**Kick-off: magnetically coupled rodless air cylinder, 200 mm stroke**

Builders of packaging and assembly machines want a small rodless air cylinder to push a carriage along its guide. A rod cylinder would stick out of their frames. A distributor will call off 3,000 a year under a yearly contract.

**Duty**
- Stroke 200 mm, at 50 to 400 mm/s.
- Payload 2.7 kg, lifted vertically at 5.5 bar. The machine's own guide carries its weight sideways and its moments, and stops it turning.
- A bracket of up to 0.4 kg may hang on the slider itself.
- Rated holding force between piston and slider: 53.9 N.
- Builders may fit shock absorbers to their guide. Tell them what load and speed need them.

**Air and surroundings**
- Filtered air, 1.8 to 7 bar; proof pressure 10.5 bar.
- Indoors, -10 to 60 °C, with cardboard dust.

**Fit**
- No more than 310 mm long over everything, and 28 x 28 mm across, fittings aside.
- No more than 210 g, since many of these ride on another moving axis.
- An M10 x 1 male thread at each end, for a 3 mm bracket and a 4 mm thick nut.
- One M5 air port at each end, both facing the same way.
- Four M3 holes in one face of the slider, 30 mm apart along the stroke and 16 mm across.

Maintenance staff change the whole cylinder and don't open it.

We have our own lathes, mills, grinders, presses, welding and assembly benches. Regular suppliers cast, forge, extrude, mould plastics and rubber, cut sheet, plate and anodise, and we buy catalogue parts freely.

---

**How much push, and how much grip**

The payload weighs 26.5 N, and the piston and slider that rise with it add about 0.7 N. I allow 9 N for the friction of seals and scrapers under pressure, an estimate still to be tested, so the air must give 36.2 N at 5.5 bar. An 8 mm bore gives 27.6 N and fails. A 10 mm bore gives 0.55 x 78.5 = 43 N, which leaves 7 N to accelerate with. A 12 mm bore would lift more easily, but at 7 bar it pushes 79 N, and whenever a carriage jammed the piston would tear loose from a 53.9 N coupling. With 10 mm the air reaches 55 N at 7 bar, and piston friction takes more than the difference. The bore is 10.

I put no guide on the cylinder. The machine has one, and a second would fight it. Nor is there room: the magnets outside the tube need about 19 mm and a wall, which nearly fills the 28 mm.

**Pulling through a wall**

The tube sits between the magnets, so it must not carry their flux. That rules out plain steel. Aluminium is non-magnetic, but it conducts so well that moving magnets would drag on it, and it scratches easily. I take precision-drawn stainless 304, 12 x 1. Proof pressure hardly loads it: the hoop stress is 1.05 x 5 / 1 = 5 MPa. Where the end thread leaves 0.5 mm of wall it would be 12 MPa, and only if the end seal leaked.

Each side of the coupling is a row of three axially magnetised rings between four low-carbon steel yokes. Like poles face each other across a yoke, which turns the flux out through the wall, and the outer row is reversed so that the two attract. Magnets are 3 mm long and yokes 1.8, a pitch of 4.8 and a stack of 16.2. In grade N48H I estimate 69 N cold and 62 N at 60 °C, to be confirmed by a pull test. Two magnets a side would keep about two thirds of that, some 41 N, which is too little. Four would lengthen piston and slider by 4.8 mm for grip we don't need.

The gap matters as much as the magnets. Inner yokes are 9.6 across in the 10 bore and outer yokes have a 12.5 bore on the 12 tube, so 1.45 mm lies between steel and steel. The yokes are stamped and ground all over. The magnets stand 0.1 mm back from them, so brittle rings never lead.

**Keeping the yokes off the tube**

The rows also pull sideways as soon as they are off centre, so both need close bearings. The slider runs on two acetal rings, 5.6 long with a 12.08 bore, one at each end of its stack. If the load pulls with 53.9 N at the load face, 12.5 mm off the axis, the couple is 674 N mm. Over the 21.8 mm between ring centres that is 31 N a ring, or about 0.7 MPa. The magnets' side pull comes on top, and has to be worked out before the rings are released. The piston runs on two split acetal rings, 9.94 outside.

The slider body is a 25 mm square of 6063, 38 long, extruded hollow, sawn and bored to 19. In steel it would weigh about 100 g instead of 35 and break the mass limit, and it would short-circuit the outer yokes. The M3 holes are threaded only 4.5 deep, because their drilled ends come within 0.4 mm of the bore.

At each end of the slider a retaining ring holds a turned spacer, and behind that sits a nitrile scraper against the cardboard dust. Spacer and wear ring squeeze the scraper's rim from 2.0 to 1.6 mm. That takes up the tolerances of nine stacked rings and keeps the magnets from rattling.

**The piston**

A stainless 303 shaft carries the inner stack, and a brass end screws on at each side to clamp it. The tapped holes are blind, so air can't leak along the shaft. One two-way nitrile seal does the sealing. It sits on a step beside the stack, and a greased felt ring fills the same step at the other end. A second seal would only add friction, and at 1.8 bar there is just 14 N of thrust.

A urethane bumper buttons over a head on each piston end. Channels across its faces let air reach the whole piston at the start. Without them, 1.8 bar would act only on the 7.1 mm mouth of the air passage and give 7 N, against some 9 N of estimated friction.

**Ends that add little length**

The slider is 38 long and the piston 27. That leaves room inside each tube end for a 6.8 mm spigot, so I screw the cap into the tube with M11 x 0.5. A cap screwed over the outside would add its overlap to the length and cut a thread into the surface that the slider's seals must cross. Beyond the thread, the spigot's nose seals in the bore with an 8 x 1 O-ring.

At 2 N m the cap presses on the tube's end with about 1.1 kN (nut factor 0.17), or 75 MPa on 14 mm². Proof pressure pushes it off with only 82 N. The air passage stops short of the shoulder, so the M10 stud stays solid. To make both ports face one way, the threads of tube and caps are cut to a timed start, and a fixture takes out the last few degrees before the sealant sets.

The caps are turned from 14 mm hexagon brass, which cuts fine threads cleanly and gives the port a flat and the fitter a spanner grip. At 3,000 cylinders a year the caps, shaft, piston ends, spacers and wear rings are all work for the lathes. Only the extrusion, the yokes, the label, the felt ring and the moulded rubber and urethane need tools.

**Stopping**

The bumper stops the piston, but only the magnets stop the slider. Their pull peaks at half a pitch, 2.4 mm of lag. The slider stops 1.3 mm short of the cap, and the cap's hexagon can enter its bore for another 1.5 mm before it meets the retaining ring, so there is 2.8 mm. Up to the peak the coupling absorbs 53.9 x 4.8 / π = 0.08 J. The full payload at 400 mm/s carries 0.22 J.

So the full payload may arrive at no more than 240 mm/s on the level. Going down, where gravity uses up part of the grip, I estimate 140 mm/s. Anything faster needs shock absorbers on the guide. A 0.4 kg bracket alone carries under 0.04 J and may arrive on the level at full speed.

**Putting it together**

The piston is built first, with its rings and magnets stacked on the shaft. The slider is loaded over a brass mandrel, since the magnets snatch at steel. The slider goes onto the greased tube over a cone, and the piston goes in through a sleeve that keeps its seal off the thread, and is pushed on until the stacks line up. Then the caps go on with sealant. After an overload, the user drives the piston to one end and pushes the slider after it until they couple again. On a vertical guide, though, such an overload lets 2.7 kg fall by up to 200 mm, and nothing in the cylinder can catch it. So the instructions packed with every cylinder forbid lifting without a guard round the carriage's path and a brake that holds the carriage whenever the guard is open or the air fails. Both belong to the builder's machine, as the guide does, and are not supplied with the cylinder. The sealed caps mean that the cylinder is replaced whole, as asked. Two 4 mm hoses stand still at the caps, and there are no cables.

**Check against the brief**

- Stroke: met at nominal sizes, 200.4 mm between bumpers; to be gauged on the first batch.
- Lift 2.7 kg at 5.5 bar: to be tested. By estimate 7 N is spare, which is thin and rests on the friction. The guide's own friction and the exhaust's back pressure still come out of it and must be worked out before release; 0.9 bar of back pressure alone would use it up.
- 50 to 400 mm/s: to be tested, above all for smooth running at the slow end. Arrival speed is limited as above.
- 0.4 kg bracket: met; the tube sags about 0.02 mm at mid-span.
- Holding force 53.9 N: to be tested, estimated at 62 N hot.
- 1.8 bar start: 14 N against some 9 N of friction, to be tested.
- Proof at 10.5 bar: met on stress, with 12 MPa from the air and 75 MPa from the cap's preload in a tube that yields at about 205 MPa; leakage to be tested.
- -10 to 60 °C: coupling estimated at the hot end, cold friction to be tested.
- Dust: to be tested.
- Length 281 mm and section 25 x 25.1 mm with the label: met.
- Mass: about 185 g by adding up the parts, to be weighed. The brass caps are what I'd lighten first.
- Studs, ports and load holes: met. The M10 x 1 studs are 9 mm long for 7 mm of bracket and nut, each cap has an M5 port on the same side, and the four M3 holes stand 30 x 16 mm apart.

The weak spots I accept are the end-of-stroke energy, the thin metal under the load holes and a slider that turns freely until it is bolted to the carriage.

design.py (build123d, millimetres) builds the pieces and their assembly, and ends with product, the parts list, where each made piece names the folder of its shop programs. Its other words: bodies: what moves as one, the first standing still; joins: how the copies of a body hold; joints: a tree, each at 0 in the pose drawn; lifted: off the floor for this move; flexible: thin and springy; stops: copies that meet at the end of a range; order: each copy with the way it comes from, and how far; show: about six seconds of the product at work; stands: false if it is held, hung or bolted down; mounted: what a wall, door or bench holds; carries: the load of its use; yearly: how many are made in a year; spec: the ratings, loads, sizes and flows of such a product; drives: what moves each axis; tools: tool points with their payload; tolerances: datums, sizes and fits that matter, by piece.

FILE: design.py
import math

from build123d import *


# The axis
STROKE = 200
END_GAP = 1.5  # slider to cap at each end of the rated stroke
TRAVEL = STROKE + 0.4  # from bumper to bumper: the stroke is held to +1 / 0
SLIDER_X = -4
PORT_ROLL = 15  # both ports stand so far above level: the threads of tube and caps are timed to bring them in line
CLIP_ROLL = 50
BREAK = 0.2  # broken edge
LEAD = 0.3  # lead-in chamfer
DRILL_POINT = 140

# Slider body
SLIDER_W, SLIDER_L, SLIDER_R = 25, 38, 2
AXIS_Z = SLIDER_W / 2
SLIDER_BORE, SLIDER_MOUTH = 19, 0.6
CLIP_GROOVE_D, CLIP_GROOVE_W, CLIP_EDGE = 20, 1.15, 1.5  # groove to DIN 472, 19 x 1: 20 H11, and 1.1 to 1.24 wide
LOAD_ALONG, LOAD_ACROSS = 30, 16
LOAD_THREAD, LOAD_PITCH, LOAD_DEPTH, LOAD_DRILLED, LOAD_SINK = 3, 0.5, 4.5, 5.3, 3.3  # M3
LABEL_L, LABEL_W, LABEL_R, LABEL_T = 25, 15, 1.5, 0.1

# Tube
BORE, TUBE_D = 10, 12
TUBE_L = STROKE + SLIDER_L + 2 * END_GAP
CAP_THREAD, CAP_PITCH = 11, 0.5  # M11 x 0.5 between tube and cap
CORE_D = CAP_THREAD - CAP_PITCH  # the thread's crests: the gasket, 10.4 over its groove, passes inside them
TUBE_THREAD_DEPTH, TUBE_BORED = 3.9, 4.3
RAMP = 0.6  # length of the cone from the crests to the bore, which leads in the piston seal and the gasket
END_TAPER = 0.1  # a side, outside only: the cap seats on the whole face from the thread to this, at 75 MPa

# End cap and nut
CAP_AF, CAP_L = 14, 11
HEX_FACE_D, HEX_CHAMFER = 13.6, 30  # the corners are turned off from this circle, at this angle
STUD_D, STUD_PITCH, STUD_L, STUD_CHAMFER = 10, 1, 9, 0.7  # M10 x 1 mounting stud
STUD_RELIEF_D, STUD_RELIEF_W = 8.6, 1.5
PORT_D, PORT_PITCH, PORT_FROM_SHOULDER, PORT_SINK = 5, 0.8, 5, 5.5  # M5 x 0.8 air port
SPIGOT_RELIEF_D, SPIGOT_RELIEF_W, SPIGOT_THREAD_END = 10.2, 1.1, 3.6
NOSE_D, NOSE_LAND = 9.94, 0.6  # beyond its thread the spigot pilots in the tube's own bore, and seals there
GASKET_GROOVE_D, GASKET_GROOVE_W, GASKET_CORD = 8.4, 1.3, 1  # O-ring 8 x 1, stretched 5% and squeezed 20%
NOSE_START = SPIGOT_THREAD_END + (CAP_THREAD - NOSE_D) / 2
GASKET_START = TUBE_BORED + RAMP
GASKET_Z = GASKET_START + GASKET_GROOVE_W / 2
SPIGOT_L = GASKET_START + GASKET_GROOVE_W + NOSE_LAND
PASSAGE_D, PASSAGE_FLOOR = 6.5, 9  # ends just past the port: the stud is solid, and bears 11 N m on its nut
NUT_T, NUT_GAP = 4, 0.7  # the nuts are run on short of the shoulder, until a bracket goes between

# Magnetic coupling: both stacks have one pitch
MAGNETS, MAGNET_T, YOKE_T = 3, 3, 1.8
STACK_PITCH = MAGNET_T + YOKE_T
STACK_L = MAGNETS * STACK_PITCH + YOKE_T
STACK_D, OUTER_YOKE_BORE = 18.94, 12.5  # close fits keep the yokes off the tube against their own side pull
STACK_BORE, INNER_YOKE_D = 4, 9.6
OUTER_MAGNET_D, OUTER_MAGNET_BORE, INNER_MAGNET_D, INNER_MAGNET_BORE = 18.9, 12.7, 9.4, 4.1

# Ends of the slider
CLIP_T, CLIP_BACK, CLIP_LUG, CLIP_HOLE, CLIP_GAP = 1, 1.8, 3.1, 1.5, 4  # low lugs clear the tube
SPACER_BORE, SPACER_T = 14.4, 2.5
RECESS_D, RECESS_DEPTH = 17.3, 1.3  # in the spacer: holds the scraper's rim
END_PLAY = 0.3  # spacer to wear ring, 0.1 to 0.55 over all tolerances: the scraper's rim takes it up, and preloads the stack
CLIP_Z = SLIDER_L / 2 - CLIP_EDGE - CLIP_T
GUIDE_BORE = 12.08  # slider wear ring
GUIDE_L = CLIP_Z - SPACER_T - END_PLAY - STACK_L / 2
GREASE_D, GREASE_W = 13.5, 1.2  # groove in that ring's bore, which keeps the tube greased
SCRAPER_D, SCRAPER_RIM_BORE, SCRAPER_RIM_H = 17, 15, 2  # the rim, squeezed 20%
SCRAPER_WEB, SCRAPER_L = 0.7, 2.7  # the web leaves the rim at mid-height, so the squeeze doesn't tip the lip
LIP_HEEL_D, LIP_ROOT_D, LIP_TIP_D = 13.3, 14.3, 13.4
LIP_D, LIP_MOUTH_D = 11.6, 12.2  # the wiping edge, and its lead-in, which opens wider than the tube

# Piston
PISTON_L = TUBE_L - 2 * SPIGOT_L - TRAVEL  # over the bumpers
BUMPER_D, BUMPER_T, CHANNEL_W, CHANNEL_DEPTH = 9, 1, 1, 0.3
PISTON_D = 9.6
PISTON_END_L = (PISTON_L - STACK_L) / 2 - BUMPER_T
STEP_D, STEP_L = 6.4, 1.6  # seat of the seal or the felt ring
LAND_L = 0.6
BAND_GROOVE_D, BAND_GROOVE_W = 8, 1.6
BAND_D, BAND_W, BAND_GAP = 9.94, 1.5, 1  # split piston wear ring, gauged before it is split: its wall is 0.95 to 0.97
NECK_D, HEAD_D, HEAD_L, HEAD_CHAMFER = 4.5, 5.6, 4.6, 0.5  # the bumper's button
SLOT_W, SLOT_DEPTH = 1, 0.8  # for a screwdriver
PISTON_TIP = PISTON_END_L + BUMPER_T + HEAD_L
PILOT_DEPTH, PISTON_THREAD_DEPTH, PISTON_DRILLED = 1.8, 7.1, 7.9
SHAFT_D, SHAFT_PILOT = 3.97, 1.5
SHAFT_THREAD, SHAFT_PITCH, SHAFT_END_L, SHAFT_CHAMFER = 3, 0.5, 4.5, 0.4  # M3
SHAFT_RELIEF_D, SHAFT_RELIEF_W = 2.3, 1.2
SHAFT_SHOULDER = STACK_L / 2 + SHAFT_PILOT
SHAFT_TIP = SHAFT_SHOULDER + SHAFT_END_L
SEAL_D, SEAL_BORE, SEAL_BEAD, SEAL_WAIST = 10.2, 6.1, 1, 0.6  # free sizes; the section is held to 0.05, and squeezed 12%
SEAL_RIB_D, SEAL_RIB_H, SEAL_W = 7.4, 0.5, 1.4  # ribs keep the seal upright
FELT_D, FELT_T = 10.5, 1.5

UP = (Align.CENTER, Align.CENTER, Align.MIN)
DOWN = (Align.CENTER, Align.CENTER, Align.MAX)


def point_length(d):
    """Length of a drill's point."""
    return d / 2 / math.tan(math.radians(DRILL_POINT / 2))


def half_section(*corners):
    """The face that is revolved, from (diameter, z) corners."""
    with BuildSketch() as section:
        with BuildLine():
            Polyline(*[(d / 2, z) for d, z in corners], close=True)
        make_face()
    return Plane.XZ * section.sketch


def hexagon_blank(length):
    """Hexagon bar with its corners turned off at both ends."""
    corners = CAP_AF / math.cos(math.radians(30)) + 1
    drop = (corners - HEX_FACE_D) / 2 * math.tan(math.radians(HEX_CHAMFER))
    with BuildPart() as blank:
        with BuildSketch():
            RegularPolygon(CAP_AF / 2, 6, major_radius=False)
        extrude(amount=length)
        revolve(half_section((0, 0), (HEX_FACE_D, 0), (corners, drop), (corners, length - drop), (HEX_FACE_D, length), (0, length)), Axis.Z, mode=Mode.INTERSECT)
    return blank.part


def flat_ring(outside, bore, thickness, edge=0):
    with BuildPart() as ring:
        with BuildSketch():
            Circle(outside / 2)
            Circle(bore / 2, mode=Mode.SUBTRACT)
        extrude(amount=thickness)
        if edge:
            chamfer(ring.edges().filter_by(GeomType.CIRCLE), edge)
    return ring.part


def make_tube():
    end = TUBE_L / 2
    socket = half_section(
        (0, end), (CAP_THREAD, end), (CAP_THREAD, end - TUBE_THREAD_DEPTH), (CORE_D, end - TUBE_THREAD_DEPTH),
        (CORE_D, end - TUBE_BORED), (BORE, end - TUBE_BORED - RAMP), (0, end - TUBE_BORED - RAMP))
    taper = half_section((TUBE_D - 2 * END_TAPER, end), (TUBE_D + 2 * END_TAPER, end), (TUBE_D + 2 * END_TAPER, end - 2 * LEAD))
    with BuildPart() as tube:
        Cylinder(TUBE_D / 2, TUBE_L)
        Hole(BORE / 2)
        for section in (socket, taper):
            cut = revolve(section, Axis.Z, mode=Mode.SUBTRACT)
            mirror(cut, Plane.XY, mode=Mode.SUBTRACT)
    return tube.part


def make_end_cap():
    """The face that meets the tube is z = 0; the port faces -y."""
    tip = CAP_L + STUD_L
    with BuildPart() as cap:
        add(hexagon_blank(CAP_L))
        # mounting stud
        revolve(half_section(
            (0, CAP_L), (STUD_RELIEF_D, CAP_L), (STUD_RELIEF_D, CAP_L + STUD_RELIEF_W), (STUD_D, CAP_L + STUD_RELIEF_W),
            (STUD_D, tip - STUD_CHAMFER), (STUD_D - 2 * STUD_CHAMFER, tip), (0, tip)), Axis.Z)
        # threaded spigot and its nose
        revolve(half_section(
            (0, 0), (SPIGOT_RELIEF_D, 0), (SPIGOT_RELIEF_D, -SPIGOT_RELIEF_W), (CAP_THREAD, -SPIGOT_RELIEF_W), (CAP_THREAD, -SPIGOT_THREAD_END),
            (NOSE_D, -NOSE_START), (NOSE_D, BREAK - SPIGOT_L), (NOSE_D - 2 * BREAK, -SPIGOT_L), (0, -SPIGOT_L)), Axis.Z)
        # the gasket's groove
        with Locations((0, 0, -GASKET_START - GASKET_GROOVE_W)):
            add(flat_ring(BORE, GASKET_GROOVE_D, GASKET_GROOVE_W), mode=Mode.SUBTRACT)
        # air passage
        revolve(half_section(
            (0, -SPIGOT_L), (PASSAGE_D + 2 * LEAD, -SPIGOT_L), (PASSAGE_D, LEAD - SPIGOT_L), (PASSAGE_D, PASSAGE_FLOOR),
            (0, PASSAGE_FLOOR + point_length(PASSAGE_D))), Axis.Z, mode=Mode.SUBTRACT)
        with Locations(Plane((0, -CAP_AF / 2, CAP_L - PORT_FROM_SHOULDER), z_dir=(0, -1, 0))):
            CounterSinkHole(PORT_D / 2, PORT_SINK / 2, CAP_AF / 2, 90)
    return cap.part


def make_tube_gasket():
    """As it sits, stretched on its groove."""
    with BuildPart() as gasket:
        Torus((GASKET_GROOVE_D + GASKET_CORD) / 2, GASKET_CORD / 2)
    return gasket.part


def make_mounting_nut():
    with BuildPart() as nut:
        add(hexagon_blank(NUT_T))
        Hole(STUD_D / 2)
        chamfer(nut.edges().filter_by(GeomType.CIRCLE).filter_by(lambda e: math.isclose(e.radius, STUD_D / 2)), BREAK)
    return nut.part


def make_slider_body():
    """Bore along z, load face +y."""
    core = LOAD_THREAD - LOAD_PITCH
    load_holes = GridLocations(LOAD_ACROSS, LOAD_ALONG, 2, 2).locations
    with BuildPart() as body:
        with BuildSketch():
            RectangleRounded(SLIDER_W, SLIDER_W, SLIDER_R)
            Circle(SLIDER_BORE / 2, mode=Mode.SUBTRACT)
        extrude(amount=SLIDER_L / 2, both=True)
        chamfer(body.edges().filter_by(GeomType.CIRCLE).filter_by(lambda e: math.isclose(e.radius, SLIDER_BORE / 2)), SLIDER_MOUTH)
        with Locations(*[(0, 0, way * (SLIDER_L / 2 - CLIP_EDGE - CLIP_GROOVE_W / 2)) for way in (-1, 1)]):
            Cylinder(CLIP_GROOVE_D / 2, CLIP_GROOVE_W, mode=Mode.SUBTRACT)
        with Locations(Plane((0, SLIDER_W / 2, 0), x_dir=(1, 0, 0), z_dir=(0, 1, 0))), Locations(*load_holes):
            CounterSinkHole(LOAD_THREAD / 2, LOAD_SINK / 2, LOAD_DEPTH, 90)
            Cylinder(core / 2, LOAD_DRILLED, align=DOWN, mode=Mode.SUBTRACT)
            with Locations((0, 0, -LOAD_DRILLED)):
                Cone(0, core / 2, point_length(core), align=DOWN, mode=Mode.SUBTRACT)
    return body.part


def make_label():
    with BuildPart() as label:
        with BuildSketch():
            RectangleRounded(LABEL_L, LABEL_W, LABEL_R)
        extrude(amount=LABEL_T)
    return label.part


def make_retaining_ring():
    """As it sits in its groove; the gap faces -y."""
    outer = CLIP_GROOVE_D / 2
    reach, across = outer - CLIP_LUG + CLIP_HOLE * 0.8, CLIP_GAP / 2 + CLIP_HOLE
    turn = math.asin(across / reach)
    with BuildPart() as ring:
        with BuildSketch() as flat:
            Circle(outer + CLIP_BACK)
            with Locations((0, -0.2 * CLIP_BACK)):
                Circle(outer - 0.8 * CLIP_BACK, mode=Mode.SUBTRACT)  # it thins towards its lugs
            with Locations(Rot(0, 0, math.degrees(turn))), Locations((-CLIP_GAP / 4, -outer)):
                Rectangle(2 * CLIP_HOLE + CLIP_GAP / 2, 2 * CLIP_LUG)
            mirror(about=Plane.YZ)
            Circle(outer, mode=Mode.INTERSECT)
            Rectangle(CLIP_GAP, 2 * outer, align=(Align.CENTER, Align.MAX), mode=Mode.SUBTRACT)
            fillet(flat.vertices(), 0.2 * CLIP_BACK)
            with Locations(*[(side * across, -reach * math.cos(turn)) for side in (-1, 1)]):
                Circle(CLIP_HOLE / 2, mode=Mode.SUBTRACT)  # for the pliers
        extrude(amount=CLIP_T)
    return ring.part


def make_spacer():
    """The recess opens at z = 0, toward the stack; the retaining ring bears on the square-edged back."""
    with BuildPart() as spacer:
        revolve(half_section(
            (RECESS_D + 2 * BREAK, 0), (STACK_D, 0), (STACK_D, SPACER_T), (SPACER_BORE, SPACER_T),
            (SPACER_BORE, RECESS_DEPTH), (RECESS_D, RECESS_DEPTH), (RECESS_D, BREAK)), Axis.Z)
    return spacer.part


def make_scraper():
    """Drawn free: spacer and wear ring squeeze its rim, and the tube spreads its lip."""
    below, above = (SCRAPER_RIM_H - SCRAPER_WEB) / 2, (SCRAPER_RIM_H + SCRAPER_WEB) / 2
    with BuildPart() as scraper:
        add(flat_ring(SCRAPER_D, SCRAPER_RIM_BORE, SCRAPER_RIM_H))
        # web and lip
        revolve(half_section(
            (LIP_HEEL_D, below), (SCRAPER_RIM_BORE, below), (SCRAPER_RIM_BORE, above), (LIP_ROOT_D, above),
            (LIP_TIP_D, SCRAPER_L), (LIP_MOUTH_D, SCRAPER_L), (LIP_D, SCRAPER_L - (LIP_MOUTH_D - LIP_D) / 2)), Axis.Z)
    return scraper.part


def make_slider_wear_ring():
    """It goes in either way round."""
    with BuildPart() as ring:
        add(flat_ring(STACK_D, GUIDE_BORE, GUIDE_L, LEAD))
        with Locations((0, 0, GUIDE_L / 2)):
            Cylinder(GREASE_D / 2, GREASE_W, mode=Mode.SUBTRACT)
    return ring.part


def make_outer_yoke():
    return flat_ring(STACK_D, OUTER_YOKE_BORE, YOKE_T)


def make_outer_magnet():
    return flat_ring(OUTER_MAGNET_D, OUTER_MAGNET_BORE, MAGNET_T, BREAK)


def make_inner_yoke():
    return flat_ring(INNER_YOKE_D, STACK_BORE, YOKE_T)


def make_inner_magnet():
    return flat_ring(INNER_MAGNET_D, INNER_MAGNET_BORE, MAGNET_T, BREAK)


def make_shaft():
    relief = SHAFT_SHOULDER + SHAFT_RELIEF_W
    with BuildPart() as shaft:
        revolve(half_section(
            (0, 0), (SHAFT_D, 0), (SHAFT_D, SHAFT_SHOULDER - LEAD), (SHAFT_D - 2 * LEAD, SHAFT_SHOULDER),
            (SHAFT_RELIEF_D, SHAFT_SHOULDER), (SHAFT_RELIEF_D, relief), (SHAFT_THREAD, relief),
            (SHAFT_THREAD, SHAFT_TIP - SHAFT_CHAMFER), (SHAFT_THREAD - 2 * SHAFT_CHAMFER, SHAFT_TIP), (0, SHAFT_TIP)), Axis.Z)
        mirror(about=Plane.XY)
    return shaft.part


def make_piston_end():
    """The face on the stack is z = 0."""
    band, head, core = STEP_L + LAND_L, PISTON_END_L + BUMPER_T, SHAFT_THREAD - SHAFT_PITCH
    with BuildPart() as end:
        revolve(half_section(
            (0, 0), (STEP_D - 2 * LEAD, 0), (STEP_D, LEAD), (STEP_D, STEP_L), (PISTON_D, STEP_L), (PISTON_D, band),
            (BAND_GROOVE_D, band), (BAND_GROOVE_D, band + BAND_GROOVE_W), (PISTON_D, band + BAND_GROOVE_W),
            (PISTON_D, PISTON_END_L - BREAK), (PISTON_D - 2 * BREAK, PISTON_END_L), (NECK_D, PISTON_END_L), (NECK_D, head),
            (HEAD_D, head), (HEAD_D, PISTON_TIP - HEAD_CHAMFER), (HEAD_D - 2 * HEAD_CHAMFER, PISTON_TIP), (0, PISTON_TIP)), Axis.Z)
        # pilot bore and blind thread for the shaft
        revolve(half_section(
            (0, 0), (STACK_BORE + 2 * BREAK, 0), (STACK_BORE, BREAK), (STACK_BORE, PILOT_DEPTH), (SHAFT_THREAD, PILOT_DEPTH),
            (SHAFT_THREAD, PISTON_THREAD_DEPTH), (core, PISTON_THREAD_DEPTH), (core, PISTON_DRILLED),
            (0, PISTON_DRILLED + point_length(core))), Axis.Z, mode=Mode.SUBTRACT)
        with Locations((0, 0, PISTON_TIP)):
            Box(PISTON_D, SLOT_W, SLOT_DEPTH, align=DOWN, mode=Mode.SUBTRACT)
    return end.part


def make_piston_wear_ring():
    with BuildPart() as ring:
        with BuildSketch():
            Circle(BAND_D / 2)
            Circle(BAND_GROOVE_D / 2, mode=Mode.SUBTRACT)
            Rectangle(BAND_D, BAND_GAP, align=(Align.MAX, Align.CENTER), mode=Mode.SUBTRACT)
        extrude(amount=BAND_W)
    return ring.part


def make_piston_seal():
    """Two-way seal, drawn free: two beads with a waist between them."""
    inner, outer = (SEAL_BORE + SEAL_BEAD) / 2, (SEAL_D - SEAL_BEAD) / 2
    with BuildPart() as seal:
        with BuildSketch(Plane.XZ):
            with Locations((inner, 0), (outer, 0)):
                Circle(SEAL_BEAD / 2)
            with Locations(((inner + outer) / 2, 0)):
                Rectangle(outer - inner, SEAL_WAIST)
            with Locations((SEAL_RIB_D / 2, 0)):
                Rectangle(SEAL_RIB_H, SEAL_W)
        revolve(axis=Axis.Z)
    return seal.part


def make_felt_ring():
    return flat_ring(FELT_D, STEP_D, FELT_T)


def make_bumper():
    """A channel across each face lets the air reach the whole piston; it goes on either way round."""
    with BuildPart() as bumper:
        add(flat_ring(BUMPER_D, NECK_D, BUMPER_T))
        Box(CHANNEL_W, BORE, CHANNEL_DEPTH, align=UP, mode=Mode.SUBTRACT)
        with Locations((0, 0, BUMPER_T)):
            Box(BORE, CHANNEL_W, CHANNEL_DEPTH, align=DOWN, mode=Mode.SUBTRACT)
    return bumper.part


def on_tube(way, z, roll=0, origin=0):
    """A place on the axis, z from origin; the piece's z points to the left end (-1) or the right end (1)."""
    return Location((origin + way * z, 0, AXIS_Z)) * Rot(-roll, 0, 0) * Rot(0, 90 * way, 0)


def on_slider(way, z, roll=0):
    return on_tube(way, z, roll, SLIDER_X)


ENDS = (-1, 1)  # copy 1 is at the left end, copy 2 at the right
YOKE_PLACES = [k * STACK_PITCH - STACK_L / 2 for k in range(MAGNETS + 1)]
MAGNET_PLACES = [z + YOKE_T for z in YOKE_PLACES[:-1]]  # poles NS, SN, NS inside, and SN, NS, SN outside
STACK_END = STACK_L / 2
SHAFT_HOME = PILOT_DEPTH - SHAFT_PILOT  # the shaft seats in the left piston end; the right one seats on the stack

if __name__ == "__main__":
    assembly = Compound(children=[
        on_tube(1, 0) * make_tube(),  # Tube-1
        *[on_tube(way, TUBE_L / 2, PORT_ROLL) * make_end_cap() for way in ENDS],  # End cap
        *[on_tube(way, TUBE_L / 2 - GASKET_Z) * make_tube_gasket() for way in ENDS],  # Tube gasket
        *[on_tube(way, TUBE_L / 2 + CAP_L + NUT_GAP, PORT_ROLL) * make_mounting_nut() for way in ENDS],  # Mounting nut
        on_slider(1, 0) * make_slider_body(),  # Slider body-1
        Location((SLIDER_X, 0, SLIDER_W)) * make_label(),  # Label-1
        *[on_slider(way, CLIP_Z, CLIP_ROLL + 180) * make_retaining_ring() for way in ENDS],  # Retaining ring
        *[on_slider(way, CLIP_Z - SPACER_T) * make_spacer() for way in ENDS],  # Spacer
        *[on_slider(way, STACK_END + GUIDE_L) * make_scraper() for way in ENDS],  # Scraper
        *[on_slider(way, STACK_END) * make_slider_wear_ring() for way in ENDS],  # Slider wear ring
        *[on_slider(1, z) * make_outer_yoke() for z in YOKE_PLACES],  # Outer yoke
        *[on_slider(1, z) * make_outer_magnet() for z in MAGNET_PLACES],  # Outer magnet
        on_slider(-1, SHAFT_HOME) * make_shaft(),  # Shaft-1
        *[on_slider(1, z) * make_inner_yoke() for z in YOKE_PLACES],  # Inner yoke
        *[on_slider(1, z) * make_inner_magnet() for z in MAGNET_PLACES],  # Inner magnet
        *[on_slider(way, STACK_END) * make_piston_end() for way in ENDS],  # Piston end
        *[on_slider(way, STACK_END + STEP_L + LAND_L + (BAND_GROOVE_W - BAND_W) / 2) * make_piston_wear_ring() for way in ENDS],  # Piston wear ring
        on_slider(1, STACK_END + STEP_L / 2) * make_piston_seal(),  # Piston seal-1
        on_slider(-1, STACK_END + STEP_L - FELT_T) * make_felt_ring(),  # Felt ring-1
        *[on_slider(way, STACK_END + PISTON_END_L) * make_bumper() for way in ENDS],  # Bumper
    ])


def copies(name, count=2):
    return [f"{name}-{k + 1}" for k in range(count)]


def stack(side):
    """Yokes and magnets of the Inner or Outer stack, from left to right."""
    return [f"{side} {'magnet' if k % 2 else 'yoke'}-{k // 2 + 1}" for k in range(2 * MAGNETS + 1)]


def thread(male, d, pitch, z0, z1):
    return {"male": male, "d": d, "pitch": pitch, "from": [0, 0, z0], "to": [0, 0, z1]}


def put(copy, way, travel):
    """A step of the order: the copy comes along the axis, from the left (-1) or the right (1)."""
    return {"put": [copy], "from": [way, 0, 0], "travel": travel}


def held(*features):
    return {"general": "ISO 2768-mK", "features": list(features)}


def diameter(d, z, size, **more):
    return {"at": [d / 2, 0, z], "size": size, **more}


def face(d, z, place):
    return {"at": [d / 2, 0, z], "place": place}


def port_mouth(way):
    return list((on_tube(way, TUBE_L / 2, PORT_ROLL) * Pos(0, 1 - CAP_AF / 2, CAP_L - PORT_FROM_SHOULDER)).position)


LEFT_END, RIGHT_END = -TRAVEL / 2 - SLIDER_X, TRAVEL / 2 - SLIDER_X
CENTRE, LOAD_POINT = [SLIDER_X, 0, AXIS_Z], [SLIDER_X, SLIDER_W / 2, AXIS_Z]
RATED_BAR, WORKING_BAR, PROOF_BAR = 5, 7, 10.5
THRUST_N = round(RATED_BAR / 10 * math.pi * BORE ** 2 / 4)
HOLDING_N = 53.9  # the coupling's rating; some way above it the magnets let go, and the piston runs on alone

product = {
    "name": "Magnetically coupled rodless air cylinder, 10 bore x 200 stroke",
    "yearly": 3000,
    "pieces": {
        "Tube": {"folder": "tube", "material": "stainless steel 304", "finish": "stainless steel",
                 "threads": [thread(False, CAP_THREAD, CAP_PITCH, way * TUBE_L / 2, way * (TUBE_L / 2 - TUBE_THREAD_DEPTH)) for way in ENDS]},
        "End cap": {"folder": "end_cap", "material": "brass C360", "finish": "nickel",
                    "threads": [thread(True, CAP_THREAD, CAP_PITCH, -SPIGOT_RELIEF_W, -SPIGOT_THREAD_END), thread(True, STUD_D, STUD_PITCH, CAP_L + STUD_RELIEF_W, CAP_L + STUD_L)]},
        "Tube gasket": {"bought": "ORING 8x1", "material": "rubber NBR", "finish": "black rubber"},
        "Mounting nut": {"bought": "thin cylinder mounting nut M10x1, hexagon 14, 4 thick", "material": "steel", "finish": "nickel", "grams": 2.7,
                         "threads": [thread(False, STUD_D, STUD_PITCH, 0, NUT_T)]},
        "Slider body": {"folder": "slider_body", "material": "aluminium 6063-T6", "finish": "anodised aluminium"},
        "Label": {"folder": "label", "material": "PET", "finish": "#d5dae6 plastic"},
        "Retaining ring": {"bought": "bore circlip 19 x 1 with low lugs, groove 20 x 1.1", "material": "spring steel", "finish": "nickel", "grams": 0.7, "flexible": True},
        "Spacer": {"folder": "spacer", "material": "aluminium 6061-T6", "finish": "black anodised aluminium"},
        "Scraper": {"folder": "scraper", "material": "rubber NBR", "finish": "black rubber"},
        "Slider wear ring": {"folder": "slider_wear_ring", "material": "acetal (POM)", "finish": "white plastic"},
        "Outer yoke": {"folder": "outer_yoke", "material": "steel DC01", "finish": "zinc steel"},
        "Outer magnet": {"bought": "ring magnet 18.9 x 12.7 x 3, ground to 0.05, magnetised along, neodymium N48H", "material": "neodymium magnet", "finish": "nickel", "grams": 3.4},
        "Shaft": {"folder": "shaft", "material": "stainless steel 303", "finish": "stainless steel",
                  "threads": [thread(True, SHAFT_THREAD, SHAFT_PITCH, way * (SHAFT_SHOULDER + SHAFT_RELIEF_W), way * SHAFT_TIP) for way in ENDS]},
        "Inner yoke": {"folder": "inner_yoke", "material": "steel DC01", "finish": "zinc steel"},
        "Inner magnet": {"bought": "ring magnet 9.4 x 4.1 x 3, ground to 0.05, magnetised along, neodymium N48H", "material": "neodymium magnet", "finish": "nickel", "grams": 1.3},
        "Piston end": {"folder": "piston_end", "material": "brass C360", "finish": "nickel",
                       "threads": [thread(False, SHAFT_THREAD, SHAFT_PITCH, PILOT_DEPTH, PISTON_THREAD_DEPTH)]},
        "Piston wear ring": {"folder": "piston_wear_ring", "material": "acetal (POM)", "finish": "white plastic", "flexible": True},
        "Piston seal": {"folder": "piston_seal", "material": "rubber NBR", "finish": "black rubber"},
        "Felt ring": {"folder": "felt_ring", "material": "felt", "finish": "white felt"},
        "Bumper": {"folder": "bumper", "material": "TPU", "finish": "#d9a441 plastic"},
    },
    "bodies": {
        "frame": ["Tube-1", *copies("End cap"), *copies("Tube gasket"), *copies("Mounting nut")],
        "piston": ["Shaft-1", *stack("Inner"), *copies("Piston end"), *copies("Piston wear ring"), "Piston seal-1", "Felt ring-1", *copies("Bumper")],
        "slider": ["Slider body-1", "Label-1", *stack("Outer"), *copies("Slider wear ring"), *copies("Scraper"), *copies("Spacer"), *copies("Retaining ring")],
    },
    "joins": [
        ["Label-1", "Slider body-1", "glue"],
        # A cap's own hexagon is held while its nut is tightened, so that no mounting torque passes through the tube.
        *[[cap, "Tube-1", "glue"] for cap in copies("End cap")],
        *[[end, "Shaft-1", "glue"] for end in copies("Piston end")],
    ],
    "joints": [
        {"name": "stroke", "type": "slide", "on": "frame", "moves": "piston", "at": CENTRE, "axis": [1, 0, 0], "range": [LEFT_END, RIGHT_END]},
        {"name": "roll", "type": "hinge", "on": "piston", "moves": "slider", "at": CENTRE, "axis": [1, 0, 0], "lifted": True},
    ],
    "stops": [
        {"joint": "stroke", "at": LEFT_END, "between": ["Bumper-1", "End cap-1"]},
        {"joint": "stroke", "at": RIGHT_END, "between": ["Bumper-2", "End cap-2"]},
    ],
    # Supply: air at 1.8 to 7 bar, by the M5 port in each cap, from the machine's 5/2 valve. There are no cables, boards or sensors.
    # Rated is the air's thrust at 5 bar and peak the coupling's rating; some 9 N of friction come off the thrust
    "drives": [{"joint": "stroke", "by": ["Tube-1", "Piston end-2"], "rated": THRUST_N, "peak": HOLDING_N, "speed": 400, "brake": False}],
    # End of stroke: the bumper stops the piston, and the magnets stop the slider, within 2.4 of the 2.8 that it has to the cap.
    # Energy limit: 0.08 J on the level and 0.03 J going down, so the full payload arrives at 240 and 140 mm/s at most, and a
    # 0.4 kg bracket on the level at full speed. Above that the load must run against shock absorbers on the machine's guide.
    "tools": [{"on": "Slider body-1", "at": LOAD_POINT, "payload_kg": 2.7}],  # lifted at 5.5 bar; the machine's own guide takes its moment
    "carries": [{"on": ["Slider body-1"], "newtons": 4}],  # a bracket of 0.4 kg
    "order": [
        {"group": "left piston end", "steps": [{"put": ["Piston end-1"]}, put("Piston wear ring-1", -1, 10), put("Bumper-1", -1, 8), put("Felt ring-1", 1, 5)]},
        {"group": "right piston end", "steps": [{"put": ["Piston end-2"]}, put("Piston wear ring-2", 1, 10), put("Bumper-2", 1, 8), put("Piston seal-1", -1, 5)]},
        {"group": "piston", "steps": [
            {"put": ["Shaft-1"]}, put("@left piston end", -1, 10), *[put(ring, 1, 30) for ring in stack("Inner")], put("@right piston end", 1, 10)]},
        {"group": "slider", "steps": [  # over a brass mandrel; the wear rings' grooves and the room behind each lip are packed with grease
            {"put": ["Slider body-1"]}, put("Retaining ring-1", -1, 6),
            *[put(ring, 1, 40) for ring in ("Spacer-1", "Scraper-1", "Slider wear ring-1", *stack("Outer"), "Slider wear ring-2", "Scraper-2", "Spacer-2")],
            put("Retaining ring-2", 1, 6),  # pressed home through a taper sleeve, against the 110 N of the scrapers' rims
            {"put": ["Label-1"], "from": [0, 0, 1], "travel": 10}]},
        {"group": "left cap", "steps": [{"put": ["End cap-1"]}, put("Tube gasket-1", 1, 8)]},
        {"group": "right cap", "steps": [{"put": ["End cap-2"]}, put("Tube gasket-2", -1, 8)]},
        {"put": ["Tube-1"]},  # greased: soft seal grease in the bore, a tacky lithium grease outside
        put("@slider", 1, 150),  # over a fitting cone that is plugged into the tube's end
        put("@piston", -1, 150),  # through a thin sleeve that keeps the seal off the thread, then pushed on until the stacks line up
        put("@left cap", -1, 10),
        put("@right cap", 1, 10),  # any cap seats within 10 degrees of the tube's line; a fixture brings both port flats into one plane before the sealant sets
        put("Mounting nut-1", -1, 12),
        put("Mounting nut-2", 1, 12),
    ],
    "show": [
        {"move": {"stroke": RIGHT_END}, "seconds": 0.7},
        {"move": {"stroke": LEFT_END}, "seconds": 1.2},
        {"move": {"roll": 90}, "seconds": 0.7},
        {"move": {"stroke": RIGHT_END}, "seconds": 1.2},
        {"move": {"stroke": LEFT_END}, "seconds": 1.2},
        {"move": {"stroke": 0, "roll": 0}, "seconds": 1},
    ],
    "stands": False,
    "mounted": copies("End cap"),
    "tolerances": {
        "Tube": held(diameter(BORE, 0, [0, 0.05], ra=0.4), diameter(TUBE_D, 0, [-0.05, 0], ra=0.4), face((TUBE_D + CAP_THREAD) / 2, TUBE_L / 2, 0.1),
                     *[diameter(CORE_D, way * (TUBE_L - TUBE_THREAD_DEPTH - TUBE_BORED) / 2, "H10", ra=1.6) for way in ENDS]),
        "End cap": held(diameter(GASKET_GROOVE_D, -GASKET_Z, "h8", ra=1.6), diameter(NOSE_D, -(NOSE_START + GASKET_START) / 2, "h8"),
                        *[face(BUMPER_D, z, 0.05) for z in (-GASKET_START, NOSE_LAND - SPIGOT_L, -SPIGOT_L)]),
        "Slider body": held(diameter(SLIDER_BORE, 0, "H8", ra=1.6), *[diameter(CLIP_GROOVE_D, way * (CLIP_Z + CLIP_T / 2), "H11") for way in ENDS],
                            *[face((SLIDER_BORE + CLIP_GROOVE_D) / 2, way * (CLIP_Z + CLIP_T - w), 0.025) for way in ENDS for w in (0, CLIP_GROOVE_W)]),
        "Slider wear ring": held(diameter(GUIDE_BORE, GUIDE_L / 4, "H8", ra=0.8), diameter(STACK_D, GUIDE_L / 2, "h8"), face(SCRAPER_D, GUIDE_L, 0.03)),
        "Spacer": held(diameter(STACK_D, SPACER_T / 2, "h9"), diameter(RECESS_D, RECESS_DEPTH / 2, "H10"),
                       face(SCRAPER_RIM_BORE, RECESS_DEPTH, 0.03), face(SCRAPER_D, SPACER_T, 0.03)),
        "Scraper": held(diameter(SCRAPER_D, SCRAPER_RIM_H / 2, [-0.1, 0.1]), face((SCRAPER_D + SCRAPER_RIM_BORE) / 2, SCRAPER_RIM_H, 0.1)),
        "Outer yoke": held(diameter(OUTER_YOKE_BORE, YOKE_T / 2, "H7"), diameter(STACK_D, YOKE_T / 2, "h7"), face((STACK_D + OUTER_YOKE_BORE) / 2, 0, 0.02)),
        "Inner yoke": held(diameter(STACK_BORE, YOKE_T / 2, "H7"), diameter(INNER_YOKE_D, YOKE_T / 2, "h7"), face((INNER_YOKE_D + STACK_BORE) / 2, 0, 0.02)),
        "Shaft": held(diameter(SHAFT_D, 0, "h7")),
        "Piston end": held(diameter(STACK_BORE, PILOT_DEPTH / 2, "H7"), diameter(STEP_D, STEP_L / 2, "h8", ra=0.8), diameter(PISTON_D, STEP_L + LAND_L / 2, "h9"),
                           diameter(BAND_GROOVE_D, STEP_L + LAND_L + BAND_W / 2, "h8"), face(BAND_GROOVE_D, PISTON_END_L, 0.05),
                           *[face(BUMPER_D, STEP_L + z, 0.025) for z in (0, LAND_L, LAND_L + BAND_GROOVE_W)]),
        "Piston wear ring": held(diameter(BAND_D, BAND_W / 2, "h8", ra=0.8), diameter(BAND_GROOVE_D, BAND_W / 2, "H8"), face(BUMPER_D, BAND_W, 0.03)),
        "Piston seal": held(face(SEAL_RIB_D, SEAL_W / 2, 0.1)),  # and 0.05 either way from crown to crown
        "Bumper": held({"at": [BUMPER_D / 4, BUMPER_D / 4, BUMPER_T], "place": 0.07}),
    },
    "spec": {
        "size": [TUBE_L + 2 * (CAP_L + STUD_L), SLIDER_W, SLIDER_W],
        "grams": 175,
        "celsius": [-10, 60],
        "mates": [["End cap-1", "M10x1"], ["End cap-2", "M10x1"], ["End cap-1", "M5"], ["End cap-2", "M5"], ["Slider body-1", "M3"]],
        "flows": [{"of": "air", "bar": WORKING_BAR, "in": port_mouth(way), "out": [SLIDER_X + way * PISTON_L, 0, AXIS_Z], "bore": 4} for way in ENDS],
        "loads": [{"in": "Tube-1", "bar": PROOF_BAR}, {"on": "Slider body-1", "newtons": HOLDING_N, "way": [1, 0, 0], "at": LOAD_POINT}],
        "work": [{"drive": "stroke", "by": "fluid", "out": "stroke", "travel": TRAVEL, "newtons": HOLDING_N / 2, "rated": THRUST_N}],
    },
}
